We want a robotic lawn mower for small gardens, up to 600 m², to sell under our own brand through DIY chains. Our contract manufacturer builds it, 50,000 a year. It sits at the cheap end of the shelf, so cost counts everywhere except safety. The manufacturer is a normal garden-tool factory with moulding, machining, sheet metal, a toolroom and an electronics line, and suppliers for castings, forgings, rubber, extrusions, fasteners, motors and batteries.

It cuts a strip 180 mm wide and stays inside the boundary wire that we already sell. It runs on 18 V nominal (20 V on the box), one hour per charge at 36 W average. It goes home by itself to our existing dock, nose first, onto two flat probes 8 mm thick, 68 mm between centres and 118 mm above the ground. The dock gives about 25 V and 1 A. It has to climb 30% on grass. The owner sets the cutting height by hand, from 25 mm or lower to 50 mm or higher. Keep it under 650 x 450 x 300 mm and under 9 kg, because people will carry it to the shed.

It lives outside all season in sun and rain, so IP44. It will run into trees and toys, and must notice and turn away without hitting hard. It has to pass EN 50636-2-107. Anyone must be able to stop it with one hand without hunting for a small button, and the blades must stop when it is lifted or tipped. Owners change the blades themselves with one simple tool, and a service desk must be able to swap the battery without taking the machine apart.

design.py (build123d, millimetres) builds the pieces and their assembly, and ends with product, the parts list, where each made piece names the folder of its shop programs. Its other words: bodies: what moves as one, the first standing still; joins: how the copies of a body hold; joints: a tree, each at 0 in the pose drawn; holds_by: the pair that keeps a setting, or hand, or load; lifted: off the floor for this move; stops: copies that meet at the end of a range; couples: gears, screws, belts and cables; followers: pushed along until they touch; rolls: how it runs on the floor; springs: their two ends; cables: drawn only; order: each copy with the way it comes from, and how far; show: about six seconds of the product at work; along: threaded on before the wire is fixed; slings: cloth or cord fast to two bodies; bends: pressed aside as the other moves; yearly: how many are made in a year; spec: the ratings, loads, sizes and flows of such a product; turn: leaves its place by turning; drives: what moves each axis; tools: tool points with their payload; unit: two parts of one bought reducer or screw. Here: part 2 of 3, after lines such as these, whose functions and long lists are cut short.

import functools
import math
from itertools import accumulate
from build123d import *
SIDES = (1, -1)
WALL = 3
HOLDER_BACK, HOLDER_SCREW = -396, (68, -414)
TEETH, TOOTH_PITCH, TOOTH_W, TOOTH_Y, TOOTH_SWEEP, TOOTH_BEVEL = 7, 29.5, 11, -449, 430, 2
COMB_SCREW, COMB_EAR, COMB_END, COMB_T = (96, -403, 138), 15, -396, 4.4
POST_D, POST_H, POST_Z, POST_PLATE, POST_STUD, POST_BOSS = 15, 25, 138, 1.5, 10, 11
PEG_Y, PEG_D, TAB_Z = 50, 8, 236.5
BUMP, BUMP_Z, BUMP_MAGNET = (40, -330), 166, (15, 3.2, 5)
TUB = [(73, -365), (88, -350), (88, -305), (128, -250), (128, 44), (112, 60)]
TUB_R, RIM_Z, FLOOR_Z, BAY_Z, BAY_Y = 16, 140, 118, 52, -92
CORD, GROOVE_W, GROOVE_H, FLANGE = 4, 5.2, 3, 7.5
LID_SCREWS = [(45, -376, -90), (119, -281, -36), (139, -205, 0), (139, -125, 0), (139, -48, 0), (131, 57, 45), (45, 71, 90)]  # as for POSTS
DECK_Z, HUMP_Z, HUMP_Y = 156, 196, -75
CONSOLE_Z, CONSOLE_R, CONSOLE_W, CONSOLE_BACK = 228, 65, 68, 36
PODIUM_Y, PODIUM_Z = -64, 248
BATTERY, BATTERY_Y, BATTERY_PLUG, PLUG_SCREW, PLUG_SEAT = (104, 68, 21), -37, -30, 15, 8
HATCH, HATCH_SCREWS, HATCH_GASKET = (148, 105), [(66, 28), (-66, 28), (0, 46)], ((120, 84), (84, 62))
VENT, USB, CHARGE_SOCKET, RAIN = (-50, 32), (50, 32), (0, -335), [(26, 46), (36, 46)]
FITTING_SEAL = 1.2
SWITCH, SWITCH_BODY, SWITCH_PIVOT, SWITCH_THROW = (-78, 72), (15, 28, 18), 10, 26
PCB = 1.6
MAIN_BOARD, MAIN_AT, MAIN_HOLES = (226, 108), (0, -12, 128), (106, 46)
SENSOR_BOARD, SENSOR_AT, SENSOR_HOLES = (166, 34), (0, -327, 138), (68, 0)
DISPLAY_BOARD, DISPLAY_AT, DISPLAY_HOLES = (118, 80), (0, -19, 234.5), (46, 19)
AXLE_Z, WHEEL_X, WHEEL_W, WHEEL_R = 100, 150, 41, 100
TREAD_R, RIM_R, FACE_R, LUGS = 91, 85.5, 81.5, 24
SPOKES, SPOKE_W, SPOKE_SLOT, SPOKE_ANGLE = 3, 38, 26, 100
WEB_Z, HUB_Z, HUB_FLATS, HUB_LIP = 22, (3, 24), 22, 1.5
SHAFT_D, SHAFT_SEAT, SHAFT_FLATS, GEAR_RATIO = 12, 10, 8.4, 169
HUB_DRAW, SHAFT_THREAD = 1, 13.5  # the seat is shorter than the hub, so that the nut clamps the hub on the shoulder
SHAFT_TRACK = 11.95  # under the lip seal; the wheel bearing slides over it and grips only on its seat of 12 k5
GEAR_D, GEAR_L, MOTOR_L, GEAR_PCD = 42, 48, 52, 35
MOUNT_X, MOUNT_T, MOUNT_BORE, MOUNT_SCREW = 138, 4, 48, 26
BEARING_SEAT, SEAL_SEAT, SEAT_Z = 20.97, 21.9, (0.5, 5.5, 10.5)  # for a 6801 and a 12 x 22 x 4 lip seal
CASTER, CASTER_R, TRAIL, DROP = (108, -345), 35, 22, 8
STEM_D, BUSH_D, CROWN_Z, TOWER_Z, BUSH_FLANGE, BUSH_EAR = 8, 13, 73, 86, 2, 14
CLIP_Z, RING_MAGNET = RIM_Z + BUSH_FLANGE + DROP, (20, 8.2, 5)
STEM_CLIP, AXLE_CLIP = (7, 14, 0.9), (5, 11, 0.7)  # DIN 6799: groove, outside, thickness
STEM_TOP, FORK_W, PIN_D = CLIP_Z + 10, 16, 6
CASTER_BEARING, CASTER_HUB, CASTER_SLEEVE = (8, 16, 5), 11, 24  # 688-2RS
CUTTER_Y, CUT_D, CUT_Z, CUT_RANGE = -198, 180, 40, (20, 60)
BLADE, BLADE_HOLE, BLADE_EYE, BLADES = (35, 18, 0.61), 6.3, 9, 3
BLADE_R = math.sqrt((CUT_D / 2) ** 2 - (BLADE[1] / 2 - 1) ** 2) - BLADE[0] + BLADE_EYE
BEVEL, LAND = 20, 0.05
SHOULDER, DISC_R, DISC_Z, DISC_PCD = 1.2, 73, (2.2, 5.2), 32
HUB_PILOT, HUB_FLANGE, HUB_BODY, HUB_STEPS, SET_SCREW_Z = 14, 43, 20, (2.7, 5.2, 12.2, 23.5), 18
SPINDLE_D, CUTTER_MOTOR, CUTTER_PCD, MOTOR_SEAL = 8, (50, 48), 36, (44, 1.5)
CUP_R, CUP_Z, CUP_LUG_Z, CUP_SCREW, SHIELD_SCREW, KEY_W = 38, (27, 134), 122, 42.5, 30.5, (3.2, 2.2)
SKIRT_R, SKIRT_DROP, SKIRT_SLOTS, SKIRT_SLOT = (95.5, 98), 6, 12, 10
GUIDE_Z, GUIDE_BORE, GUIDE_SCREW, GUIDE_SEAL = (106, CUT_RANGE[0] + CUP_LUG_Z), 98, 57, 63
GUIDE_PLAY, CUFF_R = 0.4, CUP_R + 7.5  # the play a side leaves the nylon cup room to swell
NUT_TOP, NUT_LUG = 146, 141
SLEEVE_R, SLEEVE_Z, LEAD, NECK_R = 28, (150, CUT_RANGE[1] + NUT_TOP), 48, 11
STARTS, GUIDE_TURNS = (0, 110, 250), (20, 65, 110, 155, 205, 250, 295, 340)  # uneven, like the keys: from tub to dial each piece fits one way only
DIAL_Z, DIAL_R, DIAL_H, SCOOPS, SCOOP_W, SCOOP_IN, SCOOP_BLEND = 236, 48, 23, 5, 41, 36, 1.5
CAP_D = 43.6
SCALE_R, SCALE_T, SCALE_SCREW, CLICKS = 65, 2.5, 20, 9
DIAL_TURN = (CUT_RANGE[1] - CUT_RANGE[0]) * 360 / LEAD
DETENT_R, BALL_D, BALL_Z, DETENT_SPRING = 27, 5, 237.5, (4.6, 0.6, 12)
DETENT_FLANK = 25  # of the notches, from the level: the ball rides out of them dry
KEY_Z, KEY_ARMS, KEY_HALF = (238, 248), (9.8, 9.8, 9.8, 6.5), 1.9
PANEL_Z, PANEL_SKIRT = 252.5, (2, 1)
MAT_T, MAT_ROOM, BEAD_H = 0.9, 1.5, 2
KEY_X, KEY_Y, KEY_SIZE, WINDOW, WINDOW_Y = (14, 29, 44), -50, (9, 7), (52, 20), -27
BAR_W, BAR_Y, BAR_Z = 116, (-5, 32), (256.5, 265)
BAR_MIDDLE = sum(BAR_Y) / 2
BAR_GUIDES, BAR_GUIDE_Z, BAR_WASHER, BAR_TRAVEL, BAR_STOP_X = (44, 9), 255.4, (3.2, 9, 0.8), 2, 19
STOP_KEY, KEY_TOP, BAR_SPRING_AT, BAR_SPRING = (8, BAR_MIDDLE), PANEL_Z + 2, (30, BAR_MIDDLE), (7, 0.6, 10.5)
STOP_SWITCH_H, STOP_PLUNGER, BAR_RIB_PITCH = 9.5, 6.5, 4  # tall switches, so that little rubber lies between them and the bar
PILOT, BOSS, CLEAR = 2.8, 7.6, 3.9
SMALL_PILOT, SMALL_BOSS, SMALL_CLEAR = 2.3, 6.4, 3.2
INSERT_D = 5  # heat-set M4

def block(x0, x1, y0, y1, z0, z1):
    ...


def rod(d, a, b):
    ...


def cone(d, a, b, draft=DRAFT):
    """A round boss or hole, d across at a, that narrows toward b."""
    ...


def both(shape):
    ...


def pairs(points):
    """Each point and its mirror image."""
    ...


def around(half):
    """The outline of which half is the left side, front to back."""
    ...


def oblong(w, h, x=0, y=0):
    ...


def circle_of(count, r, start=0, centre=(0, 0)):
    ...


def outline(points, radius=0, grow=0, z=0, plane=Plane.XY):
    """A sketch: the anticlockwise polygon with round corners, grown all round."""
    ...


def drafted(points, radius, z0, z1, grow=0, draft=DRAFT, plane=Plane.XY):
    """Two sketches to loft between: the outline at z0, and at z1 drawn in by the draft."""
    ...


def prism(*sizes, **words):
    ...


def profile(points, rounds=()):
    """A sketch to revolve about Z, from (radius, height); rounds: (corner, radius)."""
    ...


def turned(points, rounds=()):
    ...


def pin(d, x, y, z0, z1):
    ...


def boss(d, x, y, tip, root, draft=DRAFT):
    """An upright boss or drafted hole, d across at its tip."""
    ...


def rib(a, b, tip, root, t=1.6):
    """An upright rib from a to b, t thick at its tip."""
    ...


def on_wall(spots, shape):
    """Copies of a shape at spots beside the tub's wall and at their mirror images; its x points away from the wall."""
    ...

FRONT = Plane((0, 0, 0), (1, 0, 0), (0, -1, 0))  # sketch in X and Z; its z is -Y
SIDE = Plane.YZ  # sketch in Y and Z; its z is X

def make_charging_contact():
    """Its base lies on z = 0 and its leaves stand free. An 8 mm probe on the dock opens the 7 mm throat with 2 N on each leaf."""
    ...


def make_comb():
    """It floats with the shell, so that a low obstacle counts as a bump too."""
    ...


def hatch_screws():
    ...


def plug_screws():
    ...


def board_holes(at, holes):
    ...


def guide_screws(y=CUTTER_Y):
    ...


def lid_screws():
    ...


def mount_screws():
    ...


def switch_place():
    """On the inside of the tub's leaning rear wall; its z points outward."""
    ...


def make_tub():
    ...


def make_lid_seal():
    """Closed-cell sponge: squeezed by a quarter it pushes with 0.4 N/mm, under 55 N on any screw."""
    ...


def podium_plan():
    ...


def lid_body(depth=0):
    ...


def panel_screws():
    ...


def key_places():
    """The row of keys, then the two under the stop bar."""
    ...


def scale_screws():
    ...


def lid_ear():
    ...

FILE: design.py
def make_lid():
    seat, under = DIAL_Z - SCALE_T, PODIUM_Z - WALL
    detent, well = (0, CUTTER_Y - DETENT_R), BALL_Z - BALL_D / 2 - DETENT_SPRING[2]
    with BuildPart() as part:
        add(lid_body())
        extrude(outline(around(TUB), TUB_R, FLANGE, RIM_Z), WALL)
        add(on_wall(LID_SCREWS, lid_ear()))
        add(lid_body(WALL), mode=Mode.SUBTRACT)
        # Bearing for the height sleeve, seats for the scale ring, pocket for the detent
        with Locations((0, CUTTER_Y)):
            add(turned([(0, SLEEVE_Z[1] + 3.4), (14, SLEEVE_Z[1] + 3.4), (14.3, CONSOLE_Z - 1), (15.2, CONSOLE_Z - 1), (15, seat), (0, seat)]))
        add([boss(SMALL_BOSS, x, y, seat, CONSOLE_Z - 1) for x, y in scale_screws()] + [boss(SMALL_BOSS, x, y, CONSOLE_Z - 5, CONSOLE_Z - 1) for x, y in scale_screws()])
        add([boss(9, *detent, BALL_Z + 0.3, CONSOLE_Z - 1), boss(9, *detent, well - 2, CONSOLE_Z - 1)])
        # The shell's guide peg
        add(pin(PEG_D, 0, PEG_Y, TAB_Z - 1, TAB_Z + WALL + 0.3))
        # Bosses for board, panel and electrodes
        add([boss(SMALL_BOSS, x, y, DISPLAY_AT[2] + PCB, under + 1) for x, y in board_holes(DISPLAY_AT, DISPLAY_HOLES)])
        add([boss(11, x, y, PODIUM_Z - 8, under + 1) for x, y in panel_screws()])
        add([boss(BOSS, x, y, HUMP_Z - 8, HUMP_Z - 1) for x, y in RAIN])
        with Locations((0, CUTTER_Y)):
            add(turned([(0, SLEEVE_Z[1]), (NECK_R + 0.9, SLEEVE_Z[1] + 3.3), (NECK_R + 0.3, SLEEVE_Z[1] + 4), (NECK_R + 0.1, seat - 2.7), (NECK_R + 1.5, seat - 2.7), (NECK_R + 1.5, seat - 0.4), (NECK_R + 1.9, seat), (0, seat)]), mode=Mode.SUBTRACT)
        extrude(outline(oblong(*WINDOW, 0, WINDOW_Y), 2, 1, under), WALL, mode=Mode.SUBTRACT)
        add([*(pin(CLEAR, x, y, RIM_Z, RIM_Z + WALL) for x, y in lid_screws()),
             *(pin(SMALL_PILOT, x, y, seat, seat - 8.5) for x, y in scale_screws()),
             *(pin(SMALL_PILOT, x, y, DISPLAY_AT[2] + PCB, under + 0.5) for x, y in board_holes(DISPLAY_AT, DISPLAY_HOLES)),
             *(boss(SMALL_BOSS + 0.4, x, y, PODIUM_Z - 5.5, PODIUM_Z) for x, y in panel_screws()),
             *(pin(SMALL_CLEAR, x, y, PODIUM_Z - 9, PODIUM_Z - 5) for x, y in panel_screws()),
             *(prism(oblong(*KEY_SIZE, x, y), 2.5, under, PODIUM_Z, 2, 0) for x, y in key_places()),
             *(pin(2.9, x, y, HUMP_Z - 8, HUMP_Z) for x, y in RAIN),
             pin(BALL_D + 0.3, *detent, well, BALL_Z + 1), pin(SMALL_PILOT, 0, PEG_Y, TAB_Z - 6.5, TAB_Z + 4)], mode=Mode.SUBTRACT)
    return part.part


def make_battery_hatch():
    """Its inner face lies on z = 0; six collars limit the squeeze of the gasket to a third."""
    screws = [(x, y - BATTERY_Y) for x, y in hatch_screws()]
    with BuildPart() as part:
        loft(drafted(oblong(*HATCH), 8, 0, -WALL), ruled=True)
        add([rib((-52, y), (52, y), -WALL - 2.5, -1) for y in (-30, -10, 10, 30)])
        add([pin(7, x, y, 0, 2) for x, y in screws])
        with Locations(screws):
            Hole(CLEAR / 2)
    return part.part


def make_hatch_gasket():
    """A self-adhesive frame of closed-cell foam that seals the bay and holds the pack against its roof."""
    with BuildPart() as part:
        extrude(outline(oblong(*HATCH_GASKET[0]), 4), 3)
        extrude(outline(oblong(*HATCH_GASKET[1]), 4), 3, mode=Mode.SUBTRACT)
    return part.part


def board(size, holes):
    with BuildPart() as part:
        with BuildSketch():
            RectangleRounded(*size, 2)
            with Locations(board_holes((0, 0), holes)):
                Circle(SMALL_CLEAR / 2, mode=Mode.SUBTRACT)
        extrude(amount=PCB)
    return part.part


def make_main_board():
    return board(MAIN_BOARD, MAIN_HOLES)


def make_sensor_board():
    return board(SENSOR_BOARD, SENSOR_HOLES)


def make_display_board():
    return board(DISPLAY_BOARD, DISPLAY_HOLES)


def make_rain_electrode():
    with BuildPart() as part:
        revolve(profile([(0, -13), (1.2, -13), (1.5, -12.5), (1.5, 0), (3, 0), (3, 1.4), (0, 1.4)], [(5, 0.6)]), Axis.Z)
    return part.part


# Control panel and stop bar
def bar_guides():
    return board_holes((0, BAR_MIDDLE), BAR_GUIDES)


def make_control_panel():
    """Its skirt stiffens the edge and sheds rain past the joint; four hollow towers guide the stop bar."""
    (wall, drop), washer = PANEL_SKIRT, BAR_WASHER[1]
    with BuildPart() as part:
        loft(drafted(podium_plan(), 12, PODIUM_Z - drop, PANEL_Z, wall), ruled=True)
        chamfer(part.edges().group_by(Axis.Z)[-1], 1.2)
        loft(drafted(podium_plan(), 12, PODIUM_Z - drop, PODIUM_Z, 0.1), ruled=True, mode=Mode.SUBTRACT)
        extrude(outline(podium_plan(), 12, -3, PODIUM_Z), MAT_ROOM, mode=Mode.SUBTRACT)
        add([boss(SMALL_BOSS, x, y, PODIUM_Z - 5.5, PANEL_Z - 1) for x, y in panel_screws()])
        add([pin(4.8, x, y, PANEL_Z, PANEL_Z + 2) for x, y in pairs([BAR_SPRING_AT])])
        add([boss(washer + 3.6, x, y, BAR_GUIDE_Z + 1.5, PANEL_Z - 1) for x, y in bar_guides()])
        add([hole for x, y in bar_guides() for hole in (boss(washer + 0.8, x, y, BAR_GUIDE_Z, PODIUM_Z), pin(SMALL_BOSS, x, y, BAR_GUIDE_Z, BAR_GUIDE_Z + 2))], mode=Mode.SUBTRACT)
        add([prism(oblong(*KEY_SIZE, x, y), 2.5, PODIUM_Z, PANEL_Z, 0.3, 0) for x, y in key_places()], mode=Mode.SUBTRACT)
        extrude(outline(oblong(*WINDOW, 0, WINDOW_Y), 2, 0, PODIUM_Z), 4, mode=Mode.SUBTRACT)
        extrude(outline(oblong(*WINDOW, 0, WINDOW_Y), 2, 3.1, PANEL_Z), -1, mode=Mode.SUBTRACT)
        add([cone(SMALL_PILOT + 0.05, (x, y, PODIUM_Z - 5.5), (x, y, PANEL_Z - 1.6), 0.7) for x, y in panel_screws()], mode=Mode.SUBTRACT)
    return part.part


def make_keymat():
    """Eight keys on a sheet of 40 Shore A that flexes round them. Its beads seal the console: they are squeezed 0.5 at the ten screws, and 0.3 between them."""
    window, foot, top = oblong(*WINDOW, 0, WINDOW_Y), PODIUM_Z + MAT_T, PODIUM_Z + BEAD_H
    with BuildPart() as part:
        extrude(outline(podium_plan(), 12, -3.3, PODIUM_Z), MAT_T)
        for plan, radius, middle in ((podium_plan(), 12, -4.3), (window, 2, 2.2)):
            add(prism(plan, radius, foot, top, middle + 0.8, 25).cut(prism(plan, radius, foot, top, middle - 0.8, -25)))
        with Locations(panel_screws()):
            add(turned([(3.5, foot), (4.9, foot), (4.45, top), (3.95, top)]))
        add([prism(oblong(*KEY_SIZE, x, y), 2.5, PODIUM_Z + 0.5, KEY_TOP, draft=3) for x, y in key_places()])
        add([boss(5, x, y, DISPLAY_AT[2] + PCB + 5.25, PODIUM_Z, 3) for x, y in key_places()[:-2]])
        add([boss(STOP_PLUNGER, x, y, DISPLAY_AT[2] + PCB + STOP_SWITCH_H + 0.2, PODIUM_Z, 3) for x, y in pairs([STOP_KEY])])
        extrude(outline(window, 2, 1, PODIUM_Z), 2, mode=Mode.SUBTRACT)
        add([pin(SMALL_BOSS + 0.4, x, y, PODIUM_Z, PANEL_Z) for x, y in panel_screws()], mode=Mode.SUBTRACT)
    return part.part


def make_display_window():
    with BuildPart() as part:
        extrude(outline(oblong(*WINDOW), 2, 3), 1)
    return part.part


def make_stop_bar():
    """It floats on two springs under four washers. Pressed at an end it tips about the far washers, and still moves the far key 1.2 mm; the keys switch after 0.8."""
    plan, (low, top) = oblong(BAR_W, BAR_Y[1] - BAR_Y[0], 0, BAR_MIDDLE), BAR_Z
    with BuildPart() as part:
        extrude(outline(plan, 4, 0, low), 1.2)
        loft(drafted(plan, 4, low + 1.2, top, draft=9), ruled=True)
        chamfer(part.edges().group_by(Axis.Z)[-1], 1.2)
        loft(drafted(plan, 4, low, top - 2, -2, 4), ruled=True, mode=Mode.SUBTRACT)
        add([boss(5.8, x, y, BAR_GUIDE_Z, top - 1, 0.7) for x, y in bar_guides()])
        add([pin(4.8, x, y, top - 1, top - 4) for x, y in pairs([BAR_SPRING_AT])])
        add(rib((-BAR_STOP_X, BAR_MIDDLE), (BAR_STOP_X, BAR_MIDDLE), KEY_TOP, top - 1, 1.4))  # presses the keys
        add([rib((x + way * BAR_RIB_PITCH / 2, y - 3), (x + way * BAR_RIB_PITCH / 2, y + 3), KEY_TOP, top - 1, 1.4) for x, y in pairs([STOP_KEY]) for way in SIDES])  # spread the push over each key
        add([rib((side * BAR_STOP_X, BAR_MIDDLE - 2.5), (side * BAR_STOP_X, BAR_MIDDLE + 2.5), PANEL_Z + BAR_TRAVEL, top - 1, 1.4) for side in SIDES])  # spare the switches a blow
        add([*(pin(2.8, x, y, top - 2, top - 4) for x, y in pairs([BAR_SPRING_AT])), *(cone(SMALL_PILOT + 0.05, (x, y, BAR_GUIDE_Z), (x, y, top - 2), 0.7) for x, y in bar_guides())], mode=Mode.SUBTRACT)
    return part.part


def coil(outer, wire, length):
    with BuildPart() as part:
        with BuildSketch():
            Circle(outer / 2)
            Circle(outer / 2 - wire, mode=Mode.SUBTRACT)
        extrude(amount=length)
    return part.part


def make_stop_spring():
    return coil(*BAR_SPRING)


def make_detent_spring():
    return coil(*DETENT_SPRING)


# Drive wheels; z runs outward along the axle
def rim_line():
    return [(RIM_R - 0.3, 0), (RIM_R, WHEEL_W / 2), (RIM_R - 0.3, WHEEL_W)]


def hub_plan():
    return circle_of(6, HUB_FLATS / math.sqrt(3), 30)


def hub_bore(z0, z1):
    return pin(SHAFT_SEAT + 0.06, 0, 0, z0, z1).cut(*both(block(SHAFT_FLATS / 2 + 0.03, SHAFT_D, -SHAFT_D, SHAFT_D, z0, z1)))


def make_wheel_hub():
    """Takes the torque from the shaft's two flats and gives it to the wheel that is moulded round it."""
    with BuildPart() as part:
        extrude(outline(hub_plan(), 1.5, 0, HUB_Z[0]), HUB_Z[1] - HUB_Z[0])
        add(hub_bore(*HUB_Z), mode=Mode.SUBTRACT)
    return part.part


def make_drive_wheel():
    """The core under tyre and face; the face is pushed off through the holes in the web."""
    low, top = HUB_Z[0] - HUB_LIP, HUB_Z[1] + HUB_LIP
    with BuildPart() as part:
        revolve(profile([(9.2, low), (14.8, low), (15.1, WEB_Z - 4), (81.6, WEB_Z - 4), (82, 0), *rim_line(), (FACE_R + 0.7, WHEEL_W), (FACE_R + 0.35, WHEEL_W - 1), (FACE_R + 0.2, 31.6), (FACE_R + 0.9, 31.6),
                         (FACE_R + 0.7, WEB_Z), (15.1, WEB_Z), (15, top), (9.2, top)]), Axis.Z)
        with PolarLocations(0, 12):
            add(rib((14, 0), (83, 0), HUB_Z[0] + 2, WEB_Z - 1, 2.2))
        extrude(outline(hub_plan(), 1.5, 0, HUB_Z[0]), HUB_Z[1] - HUB_Z[0], mode=Mode.SUBTRACT)
        with PolarLocations(50, 6, 15):
            Hole(3)
    return part.part


def make_tyre():
    lug, mid = [(TREAD_R - 1.5, -4), (WHEEL_R, -1), (WHEEL_R, 1), (TREAD_R - 1.5, 4)], WHEEL_W / 2
    with BuildPart() as part:
        revolve(profile([*rim_line(), (TREAD_R - 1.4, WHEEL_W), (TREAD_R - 0.4, WHEEL_W - 1), (TREAD_R, mid), (TREAD_R - 0.4, 1), (TREAD_R - 1.4, 0)]), Axis.Z)
        with PolarLocations(0, LUGS, 90):
            add(prism(lug, 0, mid, WHEEL_W - 1.5, draft=0.8))
        with PolarLocations(0, LUGS, 90 + 180 / LUGS):
            add(prism(lug, 0, mid, 1.5, draft=0.8))
    return part.part


def wheel_pockets(grow=0):
    """The three windows between the spokes and the slot in each spoke."""
    floor, corner = WEB_Z + 2 - grow, SPOKE_W / 2 / math.sin(math.radians(180 / SPOKES))
    spread = lambda u: (u - corner) * math.tan(math.radians(180 / SPOKES))
    bowl = Solid.make_cone(68 + grow * 0.7, 75 + grow * 1.1, WHEEL_W - floor, Plane((0, 0, floor)))
    window = prism([(33, -spread(33)), (90, -spread(90)), (90, spread(90)), (33, spread(33))], 0, WHEEL_W, floor, grow * 1.06, 20).intersect(bowl).solid()
    slot = prism(oblong(60, SPOKE_SLOT, 60), 0, WHEEL_W, WHEEL_W - 10 - grow, grow * 1.03, 15).intersect(bowl).solid()
    return [s.rotate(Axis.Z, 360 * k / SPOKES) for s in (window.rotate(Axis.Z, 180 / SPOKES), slot) for k in range(SPOKES)]


def make_wheel_face():
    top = WHEEL_W
    with BuildPart() as room:
        revolve(profile([(0, 20), (FACE_R - 1.7, 20), (FACE_R - 2.1, top - 2), (26.8, top - 2), (23.8, top - 7), (20.5, top - 7), (12, top + 2), (0, top + 2)]), Axis.Z)
        add(wheel_pockets(2), mode=Mode.SUBTRACT)
    with BuildPart() as part:
        revolve(profile([(0, WEB_Z), (FACE_R - 2.5, WEB_Z), (FACE_R - 2.5, 27.5), (FACE_R - 0.2, 27.5), (FACE_R + 0.7, 30), (FACE_R + 0.65, 31.5), (FACE_R, 31.5), (FACE_R - 0.2, top - 0.8), (FACE_R - 1, top), (25, top), (22.6, top - 5), (21.5, top - 5), (13, top + 4), (0, top + 4)],
                        [(12, 1)]), Axis.Z)
        add([room.part, *wheel_pockets()], mode=Mode.SUBTRACT)
    return part.part


def mount_seats():
    (floor, step, mouth), bearing, seal = SEAT_Z, BEARING_SEAT / 2, SEAL_SEAT / 2
    return [(9.2, floor), (bearing, floor), (bearing, step), (seal, step + 0.5), (seal, mouth - 0.5), (seal + 0.5, mouth)]


def make_motor_mount():
    """Closes the tub's side, carries gearbox, wheel bearing 6801 and lip seal; z = 0 lies on the tub's collar."""
    t = MOUNT_T
    with BuildPart() as part:
        loft(drafted(oblong(64, 64), 6, 0, t), ruled=True)
        revolve(profile([(0, -t), (MOUNT_BORE / 2 - 0.7, -t), (MOUNT_BORE / 2 - 0.1, -t + 0.6), (MOUNT_BORE / 2, 0), (0, 0)]), Axis.Z)
        revolve(profile([(13.5, 0), (21.4, 0), (21.6, t), (13.5, t)]), Axis.Z, mode=Mode.SUBTRACT)
        revolve(profile([(0, 0), (13.5, 0), (13.5, t), (13.3, SEAT_Z[2]), (0, SEAT_Z[2])]), Axis.Z)
        revolve(profile([(0, -t), (12.55, -t), (12.55, -1.8), (9.2, -1.8), *mount_seats(), (0, SEAT_Z[2])]), Axis.Z, mode=Mode.SUBTRACT)
        revolve(profile([(24.65, 0), (27.35, 0), (27.35, 1.5), (24.65, 1.5)]), Axis.Z, mode=Mode.SUBTRACT)
        with Locations(mount_screws()):
            Hole(CLEAR / 2)
        with PolarLocations(GEAR_PCD / 2, 4):
            Hole(2.2)
    return part.part


# Casters; the swivel axis is Z and the wheel trails toward +Y
def make_caster_fork():
    top, inner = CROWN_Z + 4, FORK_W - 4.2
    with BuildPart() as part:
        extrude(outline([(-11, top), (TRAIL - 9, CASTER_R - 3), (TRAIL - 4, CASTER_R - 9), (TRAIL + 4, CASTER_R - 9), (TRAIL + 8, CASTER_R - 4), (TRAIL + 10, top)], [0, 6, 6, 6, 6, 0], plane=SIDE), FORK_W, both=True)
        extrude(outline(around([(FORK_W - 0.5, 20), (FORK_W, top)]), plane=FRONT), 50, both=True, mode=Mode.INTERSECT)
        extrude(outline(around([(inner + 0.5, 20), (inner, CROWN_Z)]), [0, 1.5, 1.5, 0], plane=FRONT), 50, both=True, mode=Mode.SUBTRACT)
        add(boss(15, 0, 0, TOWER_Z - BUSH_FLANGE, top - 1))
        add([pin(STEM_D - 0.08, 0, 0, CROWN_Z, TOWER_Z), rod(PIN_D + 0.1, (-20, TRAIL, CASTER_R), (20, TRAIL, CASTER_R))], mode=Mode.SUBTRACT)
    return part.part


def make_caster_wheel():
    """Each end of its hub takes a bearing against a shoulder."""
    _, outside, width = CASTER_BEARING
    seat, end = outside / 2 - 0.04, CASTER_HUB
    half = [(7, end - width), (seat, end - width), (seat, end - width + 2.9), (seat + 0.08, end - 0.5), (seat + 0.5, end), (seat + 2.2, end), (seat + 2.4, 1.6), (CASTER_R - 4.3, 1.6), (CASTER_R - 4, 10), (CASTER_R - 1.5, 10)]
    with BuildPart() as part:
        revolve(profile([*half, (CASTER_R, 0), *((r, -z) for r, z in reversed(half)), (6.75, 0)], [(9, 1.5), (10, 40), (11, 1.5)]), Axis.Z)
        with PolarLocations(0, 6):
            add([rib((seat + 1, 0), (CASTER_R - 3, 0), side * 8.5, 0) for side in SIDES])
    return part.part


def clip_grooves():
    return [CLIP_Z, CLIP_Z + STEM_CLIP[2] + 0.1 + RING_MAGNET[2]]


def clip_groove(clip, z):
    groove, outside, thickness = clip
    return profile([(groove / 2, z), (outside, z), (outside, z + thickness + 0.05), (groove / 2, z + thickness + 0.05)])


def make_caster_stem():
    top, r = STEM_TOP, STEM_D / 2
    with BuildPart() as part:
        revolve(profile([(0, CROWN_Z - 2.4), (6, CROWN_Z - 2.4), (6, CROWN_Z), (r, CROWN_Z), (r, top - 0.8), (r - 0.5, top), (0, top)], [(1, 0.5)]), Axis.Z)
        for z in clip_grooves():
            revolve(clip_groove(STEM_CLIP, z), Axis.Z, mode=Mode.SUBTRACT)
    return part.part


def make_caster_axle():
    r, end = PIN_D / 2, FORK_W - 0.2
    with BuildPart() as part:
        revolve(profile([(0, -end - 1.8), (5, -end - 1.8), (5, -end), (r, -end), (r, end + 2.6), (r - 0.4, end + 3.2), (0, end + 3.2)], [(1, 0.5)]), Axis.Z)
        revolve(clip_groove(AXLE_CLIP, end), Axis.Z, mode=Mode.SUBTRACT)
    return part.part


def make_caster_bush():
    r, out = STEM_D / 2 + 0.12, BUSH_D / 2 - 0.1
    with BuildPart() as part:
        revolve(profile([(r, -8), (out - 0.5, -8), (out, -7.2), (out, 0), (9, 0), (9, BUSH_FLANGE), (r + 0.5, BUSH_FLANGE), (r, BUSH_FLANGE - 0.5)]), Axis.Z)
        extrude(outline([(6, -5.5), (BUSH_EAR + 3.6, -3.4), (BUSH_EAR + 3.6, 3.4), (6, 5.5)], [0, 3, 3, 0]), BUSH_FLANGE)
        with Locations((BUSH_EAR, 0)):
            Hole(SMALL_CLEAR / 2)
    return part.part


# Cutter; z = 0 is the blades' underside
def blade_outline():
    length, width, _ = BLADE
    return oblong(length, width, length / 2 - BLADE_EYE)


def make_blade():
    """Ground on both long edges, so that it cuts whichever way the disc runs."""
    _, width, t = BLADE
    run = (t - LAND) / math.tan(math.radians(BEVEL))
    with BuildPart() as part:
        extrude(outline(blade_outline(), 1), t)
        extrude(outline(around([(width / 2, 0), (width / 2, LAND), (width / 2 - run, t)]), plane=SIDE), 40, both=True, mode=Mode.INTERSECT)
        Hole(BLADE_HOLE / 2)
    return part.part


def make_blade_screw():
    with BuildPart() as part:
        revolve(profile([(0, 2.6), (5.5, 2.6), (5.5, 0), (3, 0), (3, -SHOULDER), (1.55, -SHOULDER), (1.55, -SHOULDER - 0.8), (2, -SHOULDER - 0.9), (2, -8.2), (0, -8.2)], [(1, 1.2)]), Axis.Z)
        with BuildSketch(Plane.XY.offset(2.6)):
            RegularPolygon(1.5, 6, major_radius=False)
        extrude(amount=-2, mode=Mode.SUBTRACT)
    return part.part


def make_blade_disc():
    low, top = DISC_Z
    with BuildPart() as part:
        revolve(profile([(HUB_PILOT / 2 + 0.05, low), (DISC_R - 1, low), (DISC_R, low + 1), (DISC_R - 0.1, top + 3), (DISC_R - 2.5, top + 3), (DISC_R - 2.6, top), (30.2, top), (30, top + 6), (28.2, top + 6), (28, top),
                         (HUB_PILOT / 2 + 0.5, top), (HUB_PILOT / 2 + 0.05, top - 0.5)]), Axis.Z)
        with PolarLocations(0, 2 * BLADES):
            add(rib((29.5, 0), (DISC_R - 1.5, 0), top + 2.5, top - 1))
        with PolarLocations(BLADE_R, BLADES):
            add([boss(10, 0, 0, top + 6, top - 1), pin(12, 0, 0, SHOULDER, top - 1)])
            add(pin(5, 0, 0, 0, top + 4), mode=Mode.SUBTRACT)
        with PolarLocations(DISC_PCD / 2, BLADES, 60):
            Hole(2.25)
    return part.part


def hub_profile():
    (a, b, c, d), r = HUB_STEPS, SPINDLE_D / 2 + 0.01
    return [(r, a), (HUB_PILOT / 2 - 0.5, a), (HUB_PILOT / 2, a + 0.5), (HUB_PILOT / 2, b), (HUB_FLANGE / 2, b), (HUB_FLANGE / 2, c - 0.5), (HUB_FLANGE / 2 - 0.5, c), (HUB_BODY / 2, c), (HUB_BODY / 2, d - 0.5), (HUB_BODY / 2 - 0.5, d), (r + 0.4, d), (r, d - 0.4)]


def make_cutter_hub():
    with BuildPart() as part:
        revolve(profile(hub_profile(), [(3, 0.4), (7, 0.4)]), Axis.Z)
        with PolarLocations(DISC_PCD / 2, BLADES, 60):
            Hole(2)
        add(rod(4, (0, 0, SET_SCREW_Z), (HUB_BODY, 0, SET_SCREW_Z)), mode=Mode.SUBTRACT)
    return part.part

def make_blade_shield():
    """Its skirt reaches below the blades at every height; slots narrower than a finger let the grass in at the front."""
    top, (inner, outer), pitch = CUP_Z[0], SKIRT_R, TOOTH_PITCH / 2
    skirt = [(inner, 2), (inner + 0.15, -SKIRT_DROP), (outer - 0.15, -SKIRT_DROP), (outer, 2)]
    with BuildPart() as part:
        revolve(profile([(24, 9), (26, 9), (26.4, top - 2.5), (33.8, top - 2.5), (34.6, top - 3.9), (52, top - 3.9), (92, 13), *skirt, (94, 15), (52.3, top - 1.2), (35, top - 1.2), (34.8, top), (23.7, top)], [(6, 3), (11, 5)]), Axis.Z)
        add([prism(oblong(SKIRT_SLOT, 80, (k - (SKIRT_SLOTS - 1) / 2) * pitch, -65), 0, -SKIRT_DROP, 2) for k in range(SKIRT_SLOTS)], mode=Mode.SUBTRACT)
        with PolarLocations(SHIELD_SCREW, 4):
            Hole(SMALL_CLEAR / 2)
    return part.part


def make_motor_cup():
    low, top = CUP_Z
    with BuildPart() as part:
        revolve(profile([(11.05, low), (CUP_R - 0.5, low), (CUP_R, low + 0.5), (CUP_R, top), (CUP_R - 2.1, top), (CUP_R - 3.1, low + WALL), (11.05, low + WALL)], [(5, 1)]), Axis.Z)
        add([prism(oblong(width, CUP_LUG_Z - 44, 0, (CUP_LUG_Z + 44) / 2), 0, side * (CUP_R - 1), side * (CUP_R + 4), plane=SIDE) for side, width in zip(SIDES, KEY_W)])
        with PolarLocations(0, 2):
            add(block(-3.7, 3.7, CUP_R - 1, CUP_SCREW + 3.7, CUP_LUG_Z, top))
            add(pin(PILOT, 0, CUP_SCREW, top - 11, top), mode=Mode.SUBTRACT)
        with PolarLocations(SHIELD_SCREW, 4):
            add([boss(SMALL_BOSS, 0, 0, low + 10, low + 1), rib((2, 0), (5.5, 0), low + 9, low + 1)])
            add(pin(SMALL_PILOT, 0, 0, low, low + 8.3), mode=Mode.SUBTRACT)
        with PolarLocations(CUTTER_PCD / 2, 4, 45):
            add(pin(4.5, 0, 0, low, low + WALL), mode=Mode.SUBTRACT)
        bore, cord = MOTOR_SEAL
        revolve(profile([((bore + cord) / 2 + side, low + WALL - depth) for side, depth in ((1, 0), (-1, 0), (-1, 1.15), (1, 1.15))]), Axis.Z, mode=Mode.SUBTRACT)
        add(block(30, 45, -1.9, 1.9, CUP_LUG_Z + 0.5, top), mode=Mode.SUBTRACT)  # grips the motor's 4 mm lead
    return part.part


def make_cup_nut():
    """Three conical studs run in the sleeve's thread; a tab goes into the cup's notch above the lead."""
    low, r = CUP_Z[1], SLEEVE_R + 0.3
    with BuildPart() as part:
        revolve(profile([(r + 0.6, low), (33.3, low), (33.4, low - 2), (35.3, low - 2), (35.7, low), (CUP_R, low), (CUP_R, low + WALL), (r + 3, low + WALL), (r + 2.8, NUT_TOP), (r + 0.1, NUT_TOP), (r, NUT_LUG), (r + 0.1, low + 0.5)]), Axis.Z)
        with PolarLocations(0, 2):
            add(prism(oblong(9, 11, 0, CUP_SCREW - 1), 0, low, low + WALL, draft=0))
            add(pin(CLEAR, 0, CUP_SCREW, low, low + WALL), mode=Mode.SUBTRACT)
        add([cone(8.7, (r + 1, 0, NUT_LUG), (SLEEVE_R - 2.2, 0, NUT_LUG), 30).rotate(Axis.Z, turn) for turn in STARTS])
        add(prism(oblong(3.4, 3.4, CUP_R - 2.1), 0, low, low - 3))
    return part.part


def sleeve_bore():
    low, top = SLEEVE_Z
    return [(0, low), (SLEEVE_R - 3.6, low), (SLEEVE_R - 4.3, top), (NECK_R - 2.6, top), (NECK_R - 3, KEY_Z[0] - 3), (0, KEY_Z[0] - 3)]


def key_plan():
    """The cross that keys the dial to the sleeve, with its short arm under the pointer, and the radii of its corners."""
    half = KEY_HALF
    return [tuple(Vector(p).rotate(Axis.Z, 90 * k))[:2] for k, reach in enumerate(KEY_ARMS) for p in ((reach, -half), (reach, half), (half, half))], 4 * [0.8, 0.8, 2]


def make_height_sleeve():
    """A three-start thread; its neck passes the lid and is keyed to the dial."""
    (low, top), r, lug = SLEEVE_Z, SLEEVE_R, CUT_Z + NUT_LUG
    groove = Solid.sweep(profile([(r - 2.5, -2.55), (r + 1, -4.65), (r + 1, 4.65), (r - 2.5, 2.55)]), Wire([Edge.make_helix(LEAD, LEAD / 2, r)]), is_frenet=True)
    with BuildPart() as part:
        add(pin(2 * r, 0, 0, low, top))
        for half in range(-2, 2):
            add([groove.rotate(Axis.Z, turn + 180 * half).translate((0, 0, lug + half * LEAD / 2)) for turn in STARTS], mode=Mode.SUBTRACT)
        revolve(profile([(0, top), (r + 3, top), (r + 3, top + 3), (NECK_R + 0.1, top + 3), (NECK_R - 0.15, KEY_Z[0] - 1), (NECK_R - 0.7, KEY_Z[0]), (0, KEY_Z[0])]), Axis.Z)
        loft(drafted(*key_plan(), *KEY_Z, draft=0.6), ruled=True)
        revolve(profile(sleeve_bore()), Axis.Z, mode=Mode.SUBTRACT)
        add(pin(PILOT, 0, 0, KEY_Z[1], KEY_Z[1] - 11.2), mode=Mode.SUBTRACT)
    return part.part


def make_cup_guide():
    """A closed collar outside the keyways takes the cuff of the bellows."""
    (low, top), r, under = GUIDE_Z, CUP_R + GUIDE_PLAY, FLOOR_Z - 3.6
    with BuildPart() as part:
        revolve(profile([(0, low), (r + 3, low), (r + 3.1, under), (GUIDE_SEAL + 5, under), (GUIDE_SEAL + 5, FLOOR_Z), (GUIDE_BORE / 2 - 0.2, FLOOR_Z), (GUIDE_BORE / 2 - 0.3, FLOOR_Z + 2), (GUIDE_BORE / 2 - 0.8, FLOOR_Z + 2.5),
                         (GUIDE_BORE / 2 - 2, FLOOR_Z + 2.5), (GUIDE_BORE / 2 - 2.1, FLOOR_Z), (r + 3.1, FLOOR_Z), (r + 2.8, top), (0, top)]), Axis.Z)
        revolve(profile([(CUFF_R - 2, low), (CUFF_R, low), (CUFF_R + 0.1, under), (CUFF_R - 2.1, under)]), Axis.Z)
        add(prism(oblong(2 * CUP_R + 14.4, KEY_W[0] + 6), 1.5, FLOOR_Z - 1, top, draft=0.6))
        with Locations(guide_screws(0)):
            add(boss(BOSS, 0, 0, FLOOR_Z - 13, under + 1))
            add(cone(PILOT + 0.1, (0, 0, FLOOR_Z), (0, 0, FLOOR_Z - 11.2), 0.6), mode=Mode.SUBTRACT)
        revolve(profile([(0, low), (r, low), (r + 0.33, top - 0.6), (r + 0.9, top), (0, top)]), Axis.Z, mode=Mode.SUBTRACT)
        add([prism(oblong(8 + 2 * GUIDE_PLAY, width + 0.3, side * CUP_R), 0, low, top, draft=-0.55) for side, width in zip(SIDES, KEY_W)], mode=Mode.SUBTRACT)
        revolve(profile([(GUIDE_SEAL + side * 1.35, FLOOR_Z - depth) for side, depth in ((1, 0), (-1, 0), (-1, 1.5), (1, 1.5))]), Axis.Z, mode=Mode.SUBTRACT)
    return part.part


def bellows_folds():
    lip, cuff = CUT_Z + CUP_Z[0] + 0.3, GUIDE_Z[0] - 1
    return [(CUFF_R + (11.8 if k % 2 else 2.3), lip + (cuff - lip) * k / 6) for k in range(7)]


def bellows_inside():
    cuff, folds = GUIDE_Z[0], bellows_folds()
    return [(CUFF_R, cuff + 8), (CUFF_R, cuff), *((r - 0.9, z) for r, z in folds[::-1]), (35.2, folds[0][1])]


def make_bellows():
    """Its lip is clamped between shield and cup, its cuff is tied on the guide."""
    cuff, folds = GUIDE_Z[0], bellows_folds()
    lip = folds[0][1] - 1.5
    with BuildPart() as part:
        revolve(profile([(35.2, lip), (folds[0][0], lip), *((r + 1.5, z) for r, z in folds[1:]), (CUFF_R + 1.6, cuff + 1), (CUFF_R + 1.6, cuff + 8), *bellows_inside()]), Axis.Z)
    return part.part


# Height dial
def scoops(grow=0):
    scoop = prism([(SCOOP_IN, -SCOOP_W / 2 + 6), (DIAL_R + 8, -SCOOP_W / 2 - 5), (DIAL_R + 8, SCOOP_W / 2 + 5), (SCOOP_IN, SCOOP_W / 2 - 6)], [7, 0, 0, 7], DIAL_Z + 2.5 - 2 * grow, DIAL_Z + DIAL_H + 1, grow - 1, -4)
    if not grow:
        scoop = scoop.fillet(2.5, scoop.edges().group_by(Axis.Z)[0].filter_by(lambda e: e.center().X < DIAL_R + 4))
    return [scoop.rotate(Axis.Z, -90 + 180 / SCOOPS + 360 * k / SCOOPS) for k in range(SCOOPS)]


def clicks():
    return [-90 + DIAL_TURN * (k / (CLICKS - 1) - 0.5) for k in range(CLICKS)]


def detent_notch():
    flank = math.radians(DETENT_FLANK)
    rise = (BALL_D + 0.1) / 2 / math.cos(flank)
    return prism(around([(rise / math.tan(flank), BALL_Z), (0, BALL_Z + rise)]), 0, DETENT_R - 3, DETENT_R + 3, draft=0, plane=SIDE)


def make_height_dial():
    low, top, track = DIAL_Z, DIAL_Z + DIAL_H, BALL_Z + 1.65
    with BuildPart() as room:
        revolve(profile([(0, low), (DIAL_R - 3.6, low), (DIAL_R - 5.6, top - 2.6), (0, top - 2.6)], [(2, 4.5)]), Axis.Z)
        add(scoops(2.4), mode=Mode.SUBTRACT)
    with BuildPart() as part:
        revolve(profile([(0, low), (DIAL_R, low), (DIAL_R - 3, top), (0, top)], [(2, 7)]), Axis.Z)
        plain = part.part
        add(scoops(), mode=Mode.SUBTRACT)
        fillet(new_edges(plain, *scoops(), combined=part.part), SCOOP_BLEND)
        add(room.part, mode=Mode.SUBTRACT)
        # Detent track, keyed hub and screw well
        revolve(profile([(DETENT_R - 1.2, track), (DETENT_R + 1.2, track), (DETENT_R + 1.6, top - 1), (DETENT_R - 1.6, top - 1)]), Axis.Z)
        loft(drafted(*key_plan(), KEY_Z[0] + 0.5, top - 1, 2.1, -0.6), ruled=True)
        add([detent_notch().rotate(Axis.Z, a) for a in clicks()], mode=Mode.SUBTRACT)
        loft(drafted(*key_plan(), KEY_Z[0], top - 2.6, 0.12, 0.6), ruled=True, mode=Mode.SUBTRACT)
        add(boss(13, 0, 0, KEY_Z[1], top - 1))
        revolve(profile([(0, KEY_Z[1]), (CLEAR / 2, KEY_Z[1]), (CLEAR / 2, KEY_Z[1] + 3), (4.4, KEY_Z[1] + 3), (4.6, top - 0.5), (CAP_D / 2 + 0.2, top - 0.5), (CAP_D / 2 + 0.2, top), (0, top)]), Axis.Z, mode=Mode.SUBTRACT)
        add(block(-0.6, 0.6, -37, -25, top - 0.5, top), mode=Mode.SUBTRACT)  # pointer
    return part.part


def make_dial_cap():
    """Self-adhesive film, peeled off to reach the dial's screw."""
    with BuildPart() as part:
        with BuildSketch():
            Circle(CAP_D / 2)
        extrude(amount=0.5)
    return part.part


def make_scale_ring():
    under, edge = DIAL_Z - SCALE_T, CONSOLE_Z
    slope = [(DIAL_R + 5, DIAL_Z), (SCALE_R, edge + 2)]
    with BuildPart() as part:
        revolve(profile([(NECK_R + 0.3, under), (DIAL_R + 4.4, under), (SCALE_R - 2, edge), (SCALE_R, edge), *slope[::-1], (NECK_R + 0.3, DIAL_Z)]), Axis.Z)
        tick = Solid.extrude(profile([(r, z - 0.4) for r, z in slope] + [(r, z + 1) for r, z in slope[::-1]]).translate((0, -0.6, 0)), (0, 1.2, 0)).intersect(pin(2 * SCALE_R - 3, 0, 0, edge, DIAL_Z + 2)).solid()
        add([tick.rotate(Axis.Z, a) for a in clicks()], mode=Mode.SUBTRACT)
        add([pin(9.6, 0, -DETENT_R, under, DIAL_Z), *(pin(SMALL_CLEAR, x, y - CUTTER_Y, under, DIAL_Z) for x, y in scale_screws())], mode=Mode.SUBTRACT)
    return part.part


# Bought parts
def ring_of(bore, outside, thickness):
    return turned([(bore / 2, 0), (outside / 2, 0), (outside / 2, thickness), (bore / 2, thickness)])


def pan_screw(d, length, head, height, tip, point):
    with BuildPart() as part:
        revolve(profile([(0, -length), (point / 2, -length), (d / 2, tip - length), (d / 2, 0), (head / 2, 0), (head / 2, height / 2), (head / 3, height), (0, height)]), Axis.Z)
        with BuildSketch(Plane.XY.offset(height)):
            Rectangle(d * 0.9, d / 5)
            Rectangle(d / 5, d * 0.9)
        extrude(amount=-height * 0.6, mode=Mode.SUBTRACT)
    return part.part


def make_tapping_screw(d, length):
    return pan_screw(d, length, 1.9 * d, 0.83 * d, 0.8 * d, 0.2 * d)


def make_machine_screw(d, length):
    return pan_screw(d, length, *{3: (5.6, 2.4), 4: (8, 3.1)}[d], 0.12 * d, 0.77 * d)


def make_socket_screw(points, key):
    with BuildPart() as part:
        revolve(profile(points), Axis.Z)
        with BuildSketch(Plane.XY.offset(points[-1][1])):
            RegularPolygon(key / 2, 6, major_radius=False)
        extrude(amount=-2, mode=Mode.SUBTRACT)
    return part.part


def make_nut(d, flats, height, collar=0):
    with BuildPart() as part:
        with BuildSketch():
            RegularPolygon(flats / 2, 6, major_radius=False)
        extrude(amount=height)
        if collar:
            add(cone(flats * 0.94, (0, 0, height), (0, 0, height + collar), 20))
        Hole(d / 2)
    return part.part


def make_e_clip(groove, outside, thickness):
    with BuildPart() as part:
        add(ring_of(groove, outside, thickness))
        add(block(0, outside, -0.44 * groove, 0.44 * groove, 0, 1), mode=Mode.SUBTRACT)
    return part.part


def make_o_ring(bore, cord):
    with BuildPart() as part:
        Torus((bore + cord) / 2, cord / 2)
    return part.part


def make_bearing_outer_ring(bore, outside, width):
    with BuildPart() as part:
        add(ring_of(bore, outside, width))
        chamfer(part.edges().filter_by(GeomType.CIRCLE).group_by(SortBy.RADIUS)[-1], 0.3)
    return part.part


def make_lip_seal():
    lip = SHAFT_TRACK / 2
    return turned([(lip, 0), (11, 0), (11, 4), (lip, 4), (lip, 3.2), (7, 2.6), (7, 1)])


def make_gearbox_housing():
    """z = 0 is its front face."""
    r = GEAR_D / 2
    with BuildPart() as part:
        revolve(profile([(4, -GEAR_L), (r, -GEAR_L), (r, 0), (12.5, 0), (12.5, 2), (6.05, 2), (6.05, -9), (17, -9), (17, 3 - GEAR_L), (4, 3 - GEAR_L)]), Axis.Z)
        with PolarLocations(GEAR_PCD / 2, 4):
            add(pin(4, 0, 0, 0, -7.5), mode=Mode.SUBTRACT)
    return part.part


def make_gearbox_output():
    """Three planet carriers and the wheel shaft with its bearing seat, seal track, shoulder, two flats and M8 end."""
    r, seat, shoulder, end = SHAFT_D / 2, SHAFT_SEAT / 2, WHEEL_X - GEAR_X + HUB_Z[0], SHAFT_END
    track, step = SHAFT_TRACK / 2, MOUNT_T + SEAT_Z[1]
    shaft = turned([(0, -40), (r, -40), (r, step), (track, step + 0.5), (track, shoulder - 0.3), (r - 0.3, shoulder), (seat, shoulder),
                    (seat, end - 0.6), (seat - 0.6, end), (4, end), (4, end + SHAFT_THREAD), (0, end + SHAFT_THREAD)])
    with BuildPart() as part:
        add([pin(33, 0, 0, -9.1 - 12 * k, -19.1 - 12 * k) for k in range(3)] + [shaft])
        add([*both(block(SHAFT_FLATS / 2, 10, -10, 10, shoulder, 60)), pin(7.6, 0, 0, -44, -35)], mode=Mode.SUBTRACT)
    return part.part


def make_wheel_motor_stator():
    r, back = GEAR_D / 2 - 0.5, -GEAR_L - MOTOR_L
    with BuildPart() as part:
        revolve(profile([(0, back), (r - 1, back), (r, back + 1), (r, -GEAR_L), (2.55, -GEAR_L), (2.55, -GEAR_L - 7), (11.4, -GEAR_L - 7), (11.4, back + 10), (2.55, back + 10), (2.55, back + 3), (0, back + 3)]), Axis.Z)
        add(block(-8, 8, -3, 3, back - 3, back))
    return part.part


def make_wheel_motor_rotor():
    back = -GEAR_L - MOTOR_L
    return turned([(0, back + 3.1), (2.5, back + 3.1), (2.5, back + 10.1), (11, back + 10.1), (11, -GEAR_L - 7.1), (2.5, -GEAR_L - 7.1), (2.5, -43), (3.5, -43), (3.5, -36), (0, -36)])


def make_cutter_motor_stator():
    """z = 0 is its front face; the shaft points down."""
    d, length = CUTTER_MOTOR
    with BuildPart() as part:
        revolve(profile([(5.05, -2), (11, -2), (11, 0), (d / 2, 0), (d / 2, length - 1), (d / 2 - 1, length), (0, length), (0, length - 3), (5.05, length - 3), (5.05, length - 10), (13.4, length - 10), (13.4, 9), (5.05, 9)]), Axis.Z)
        with PolarLocations(CUTTER_PCD / 2, 4, 45):
            add(pin(4, 0, 0, 0, 7), mode=Mode.SUBTRACT)
    return part.part


def make_cutter_motor_rotor():
    length, face = CUTTER_MOTOR[1], CUP_Z[0] + WALL
    end, shoulder = HUB_STEPS[0] + 0.3 - face, HUB_STEPS[3] - face
    with BuildPart() as part:
        revolve(profile([(2, end), (4, end), (4, shoulder), (5, shoulder), (5, 9.1), (13, 9.1), (13, length - 10.1), (5, length - 10.1), (5, length - 3.1), (0, length - 3.1), (0, end + 11), (2, end + 11)]), Axis.Z)
        add(block(3.5, 5, -4, 4, shoulder - 10, shoulder - 1), mode=Mode.SUBTRACT)
    return part.part


def make_battery_pack():
    """Five 18650 cells between two end frames, with the protection board along one side and an off-centre plug on top."""
    w, length, h = BATTERY
    with BuildPart() as part:
        add([rod(18.4, (x, -32.5, h / 2), (x, 32.5, h / 2)) for x in (k * 19 - 41.5 for k in range(5))])
        add([block(-w / 2, w / 2, side * length / 2, side * (length / 2 - 8), 0, h) for side in SIDES])
        add(block(w / 2 - 6, w / 2 - 1, -length / 2 + 1, length / 2 - 1, 1, h - 1))
        add(block(-7, 7, BATTERY_PLUG - 2.2, BATTERY_PLUG + 2.2, h, h + 10))
    return part.part


def make_battery_socket():
    """z = 0 lies on the roof of the bay."""
    with BuildPart() as part:
        add([block(-10, 10, -4, 4, 0, 14), block(-PLUG_SCREW - 4, PLUG_SCREW + 4, -4, 4, PLUG_SEAT, PLUG_SEAT + 2)])
        add([block(-7.5, 7.5, -2.7, 2.7, 0, 7.6), prism(oblong(17, 7), 0, 0, 1, draft=45)], mode=Mode.SUBTRACT)
        with Locations(pairs([(PLUG_SCREW, 0)])):
            Hole(SMALL_CLEAR / 2)
    return part.part


def make_floor_fitting(head, inside):
    """A vent or socket with an M12 x 1.5 body; z = 0 lies on its sealing washer."""
    return turned([(0, -head), (7.5, -head), (9, 1 - head), (9, 0), (6, 0), (6, inside), (0, inside)])


def make_charge_socket():
    """z = 0 lies on its sealing washer."""
    return turned([(0, -12), (6, -12), (6, 0), (9, 0), (9, 2), (8, 3), (4, 3), (4, 11), (0, 11)])


def make_charge_plug():
    with BuildPart() as part:
        revolve(profile([(4, 0), (5.5, 0), (5.5, 18), (0, 18), (0, 8.6), (4, 8.6)]), Axis.Z)
        add(rod(8, (0, 0, 13.5), (-16, 0, 13.5)))
    return part.part


def make_shell_post():
    """The rubber with the threaded plate in its foot, which is z = 0."""
    r, top = POST_D / 2, POST_H - POST_PLATE
    return turned([(2, 0), (r, 0), (r, top), (0, top), (0, 5.5), (2, 5.5)])


def make_post_head():
    """The plate and stud that are bonded on top of the rubber and move with the shell."""
    r = POST_D / 2
    return turned([(0, -POST_PLATE), (r, -POST_PLATE), (r, 0), (2, 0), (2, POST_STUD), (0, POST_STUD)])


def make_main_switch():
    """z = 0 lies on its sealing washer. The lever's two ends of throw are the sides of the slot in the bush."""
    w, length, depth = SWITCH_BODY
    with BuildPart() as part:
        add([block(-w / 2, w / 2, -length / 2, length / 2, -depth, -2), pin(18, 0, 0, -2, 0), pin(12, 0, 0, 0, SWITCH_PIVOT + 3)])
        add([block(-3.15, 3.15, side * 8 - 0.4, side * 8 + 0.4, -depth - 7, -depth) for side in SIDES])
        with Locations((0, 0, SWITCH_PIVOT)):
            add([Solid.make_sphere(3.55), *(pin(4, 0, 0, 0, 6).rotate(Axis.X, SWITCH_THROW * k / 4) for k in range(-2, 3))], mode=Mode.SUBTRACT)
    return part.part


def make_switch_lever():
    """It turns about its origin."""
    with BuildPart() as part:
        Sphere(3.5)
        revolve(profile([(0, 0), (1.98, 0), (1.98, 6), (2.8, 17), (0, 17)], [(3, 2)]), Axis.Z)
    return part.part


def make_electrode_socket():
    return turned([(0, 0), (1.6, 0), (1.6, 5), (2.2, 6), (2.2, 12), (1.5, 12), (1.5, 7), (0, 7)])


def make_ring_terminal():
    with BuildPart() as part:
        add([ring_of(3.2, 6, 0.8), block(-1.5, 1.5, 2, 7, 0, 0.8), rod(3.4, (0, 6, 1.7), (0, 12, 1.7))])
    return part.part


def make_cable_tie():
    with BuildPart() as part:
        add([ring_of(2 * CUFF_R + 2.8, 2 * CUFF_R + 5, 3.6), block(CUFF_R + 1.8, CUFF_R + 5.8, -2.5, 2.5, -0.5, 4.1)])
    return part.part


# Places
def at(x, y, z, turn=0):
    return Location((x, y, z), (0, 0, turn))


def under(x, y, z):
    """For a screw that is driven upward."""
    return Location((x, y, z), (180, 0, 0))


def axle(side, x, turn=0):
    return Plane((side * x, 0, AXLE_Z), (0, side, 0), (side, 0, 0)).location * Rot(0, 0, turn)


def cutter(z=0, turn=0):
    return at(0, CUTTER_Y, CUT_Z + z, turn)


def facing(x, y, z, way):
    """Its z points along Y, its x along X."""
    return Location((x, y, z), (-90 * way, 0, 0))


def caster_axle(x, y, out=0):
    return Location((x + out, y + TRAIL, CASTER_R), (0, 90, 0))


GEAR_X = MOUNT_X - MOUNT_T
BLADE_TURNS = [360 * k / BLADES for k in range(BLADES)]
CONTACT_Y = HOLDER_BACK - WALL
ROOF_Z = BAY_Z + BATTERY[2] + WALL
CHARGE_Z = FLOOR_Z - FITTING_SEAL
SHAFT_END = WHEEL_X - GEAR_X + HUB_Z[1] - HUB_DRAW
SWITCH_AT = switch_place() * Pos(0, 0, -FITTING_SEAL)
RAIN_Z = HUMP_Z - 20.5

if __name__ == "__main__":
    screw, short_small, small, long_small = (make_tapping_screw(*size) for size in ((3.5, 13), (2.9, 6.5), (2.9, 9.5), (2.9, 13)))
    m3x10, m4x8, m4x10 = (make_machine_screw(*size) for size in ((3, 10), (4, 8), (4, 10)))
    cap_screw = make_socket_screw([(0, -10), (2, -10), (2, 0), (3.5, 0), (3.5, 4), (0, 4)], 3)
    set_screw = make_socket_screw([(0, -6), (1.55, -6), (2, -5.5), (2, 0), (0, 0)], 2)
    hub, wheel, tyre, face, mount = make_wheel_hub(), make_drive_wheel(), make_tyre(), make_wheel_face(), make_motor_mount()
    housing, output, stator, rotor = make_gearbox_housing(), make_gearbox_output(), make_wheel_motor_stator(), make_wheel_motor_rotor()
    inner_ring, outer_ring, lip_seal, mount_seal = ring_of(12, 14.9, 5), make_bearing_outer_ring(15, 21, 5), make_lip_seal(), make_o_ring(50, 2)
    wheel_washer, wheel_nut, m3_nut, thin_nut = ring_of(8.4, 16, 1.6), make_nut(8, 13, 6.8, 2.4), make_nut(3, 5.5, 2.4, 1.6), make_nut(12, 18, 6)
    fork, roller, stem, pivot, bush = make_caster_fork(), make_caster_wheel(), make_caster_stem(), make_caster_axle(), make_caster_bush()
    stem_clip, axle_clip, lift_magnet, bump_magnet = make_e_clip(*STEM_CLIP), make_e_clip(*AXLE_CLIP), ring_of(RING_MAGNET[1], RING_MAGNET[0], RING_MAGNET[2]), ring_of(BUMP_MAGNET[1], BUMP_MAGNET[0], BUMP_MAGNET[2])
    caster_inner, caster_outer, caster_sleeve = ring_of(CASTER_BEARING[0], 10.6, CASTER_BEARING[2]), make_bearing_outer_ring(10.7, *CASTER_BEARING[1:]), ring_of(PIN_D + 0.2, CASTER_BEARING[0], CASTER_SLEEVE)
    blade, blade_screw, insert = make_blade(), make_blade_screw(), turned([(2, -6), (INSERT_D / 2, -6), (INSERT_D / 2, 0), (2, 0)])
    post, post_head, contact, terminal = make_shell_post(), make_post_head(), make_charging_contact(), make_ring_terminal()
    electrode, electrode_socket, stop_spring, bar_washer = make_rain_electrode(), make_electrode_socket(), make_stop_spring(), ring_of(*BAR_WASHER)
    fitting_seal, bonded_seal = ring_of(12, 17.5, 1.5), ring_of(4.5, 7, 1)
    bush_places = [place * Rot(0, 0, 0 if x > 0 else 180) for x, y in pairs([CASTER]) for place in (under(x, y, TOWER_Z), at(x, y, RIM_Z))]
    assembly = Compound(children=[
        Location() * make_tub(),  # Tub-1
        Location() * make_lid(),  # Lid-1
        Location() * make_lid_seal(),  # Lid seal-1
        *[at(x, y, RIM_Z + WALL) * screw for x, y in lid_screws()],  # Lid screw
        Location() * make_comb(),  # Comb-1
        *[under(x, y, z - WALL) * screw for x, y, z in pairs([COMB_SCREW])],  # Comb screw
        at(0, BATTERY_Y, BAY_Z) * make_battery_pack(),  # Battery pack-1
        at(0, BATTERY_Y + BATTERY_PLUG, ROOF_Z) * make_battery_socket(),  # Battery socket-1
        *[at(x, y, z + 2) * small for x, y, z in plug_screws()],  # Battery socket screw
        at(0, BATTERY_Y, BAY_Z - 2.5) * make_hatch_gasket(),  # Hatch gasket-1
        at(0, BATTERY_Y, BAY_Z - 2) * make_battery_hatch(),  # Battery hatch-1
        *[under(x, y, BAY_Z - 2 - WALL) * screw for x, y in hatch_screws()],  # Hatch screw
        at(*VENT, BAY_Z - FITTING_SEAL) * make_floor_fitting(5, 12),  # Vent-1
        at(*USB, BAY_Z - FITTING_SEAL) * make_floor_fitting(6, 16),  # USB socket-1
        *[at(x, y, z - 0.15) * fitting_seal for x, y, z in ((*VENT, BAY_Z - FITTING_SEAL), (*USB, BAY_Z - FITTING_SEAL), (*CHARGE_SOCKET, CHARGE_Z))],  # Fitting seal
        *[place * thin_nut for place in (at(*VENT, BAY_Z + WALL), at(*USB, BAY_Z + WALL), at(*CHARGE_SOCKET, FLOOR_Z + WALL))],  # Fitting nut
        under(*CHARGE_SOCKET, CHARGE_Z) * make_charge_socket(),  # Charge socket-1
        under(*CHARGE_SOCKET, CHARGE_Z - 3) * make_charge_plug(),  # Charge plug-1
        SWITCH_AT * make_main_switch(),  # Main switch-1
        SWITCH_AT * Location((0, 0, SWITCH_PIVOT), (SWITCH_THROW / 2, 0, 0)) * make_switch_lever(),  # Switch lever-1
        SWITCH_AT * at(0, 0, -0.15) * fitting_seal,  # Switch seal-1
        switch_place() * at(0, 0, WALL) * thin_nut,  # Switch nut-1
        at(*MAIN_AT) * make_main_board(),  # Main board-1
        *[at(x, y, MAIN_AT[2] + PCB) * small for x, y in board_holes(MAIN_AT, MAIN_HOLES)],  # Main board screw
        at(*SENSOR_AT) * make_sensor_board(),  # Sensor board-1
        *[at(x, y, SENSOR_AT[2] + PCB) * small for x, y in board_holes(SENSOR_AT, SENSOR_HOLES)],  # Sensor board screw
        at(*DISPLAY_AT) * make_display_board(),  # Display board-1
        *[under(x, y, DISPLAY_AT[2]) * small for x, y in board_holes(DISPLAY_AT, DISPLAY_HOLES)],  # Display board screw
        *[at(x, y, HUMP_Z) * electrode for x, y in RAIN],  # Rain electrode
        *[at(x, y, RAIN_Z) * electrode_socket for x, y in RAIN],  # Electrode socket
        Location() * make_keymat(),  # Keymat-1
        Location() * make_control_panel(),  # Control panel-1
        at(0, WINDOW_Y, PANEL_Z - 1) * make_display_window(),  # Display window-1
        *[under(x, y, PODIUM_Z - 8) * small for x, y in panel_screws()],  # Panel screw
        Location() * make_stop_bar(),  # Stop bar-1
        *[at(x, y, PANEL_Z) * stop_spring for x, y in pairs([BAR_SPRING_AT])],  # Stop spring
        *[under(x, y, BAR_GUIDE_Z) * bar_washer for x, y in bar_guides()],  # Stop washer
        *[under(x, y, BAR_GUIDE_Z - BAR_WASHER[2]) * short_small for x, y in bar_guides()],  # Stop screw
        *[axle(side, MOUNT_X) * mount for side in SIDES],  # Motor mount
        *[axle(side, MOUNT_X + 0.75) * mount_seal for side in SIDES],  # Mount seal
        *[axle(side, MOUNT_X) * at(x, y, MOUNT_T) * screw for side in SIDES for x, y in mount_screws()],  # Mount screw
        *[axle(side, GEAR_X) * housing for side in SIDES],  # Gearbox housing
        *[axle(side, GEAR_X) * output for side in SIDES],  # Gearbox output
        *[axle(side, GEAR_X) * stator for side in SIDES],  # Wheel motor stator
        *[axle(side, GEAR_X) * rotor for side in SIDES],  # Wheel motor rotor
        *[axle(side, MOUNT_X) * at(x, y, 0) * bonded_seal for side in SIDES for x, y in circle_of(4, GEAR_PCD / 2)],  # Screw seal
        *[axle(side, MOUNT_X) * at(x, y, 1) * cap_screw for side in SIDES for x, y in circle_of(4, GEAR_PCD / 2)],  # Gearbox screw
        *[axle(side, MOUNT_X + SEAT_Z[0]) * outer_ring for side in SIDES],  # Bearing outer ring
        *[axle(side, MOUNT_X + SEAT_Z[0]) * inner_ring for side in SIDES],  # Bearing inner ring
        *[axle(side, MOUNT_X + SEAT_Z[1] + 0.5) * lip_seal for side in SIDES],  # Lip seal
        *[axle(side, WHEEL_X) * hub for side in SIDES],  # Wheel hub
        *[axle(side, WHEEL_X) * wheel for side in SIDES],  # Drive wheel
        *[axle(side, WHEEL_X) * tyre for side in SIDES],  # Tyre
        *[axle(side, WHEEL_X + HUB_Z[1]) * wheel_washer for side in SIDES],  # Wheel washer
        *[axle(side, WHEEL_X + HUB_Z[1] + 1.6) * wheel_nut for side in SIDES],  # Wheel nut
        *[axle(side, WHEEL_X, SPOKE_ANGLE) * face for side in SIDES],  # Wheel face
        *[place * bush for place in bush_places],  # Caster bush
        *[place * at(BUSH_EAR, 0, BUSH_FLANGE) * small for place in bush_places],  # Bush screw
        *[at(x, y, 0) * fork for x, y in pairs([CASTER])],  # Caster fork
        *[at(x, y, 0) * stem for x, y in pairs([CASTER])],  # Caster stem
        *[caster_axle(x, y) * roller for x, y in pairs([CASTER])],  # Caster wheel
        *[caster_axle(x, y, out) * caster_outer for x, y in pairs([CASTER]) for out in (CASTER_HUB - CASTER_BEARING[2], -CASTER_HUB)],  # Caster bearing outer ring
        *[caster_axle(x, y, out) * caster_inner for x, y in pairs([CASTER]) for out in (CASTER_HUB - CASTER_BEARING[2], -CASTER_HUB)],  # Caster bearing inner ring
        *[caster_axle(x, y, -CASTER_SLEEVE / 2) * caster_sleeve for x, y in pairs([CASTER])],  # Caster sleeve
        *[caster_axle(x, y) * pivot for x, y in pairs([CASTER])],  # Caster axle
        *[caster_axle(x, y, FORK_W - 0.18) * axle_clip for x, y in pairs([CASTER])],  # Axle clip
        *[at(x, y, z + 0.02, 90) * stem_clip for x, y in pairs([CASTER]) for z in clip_grooves()],  # Stem clip
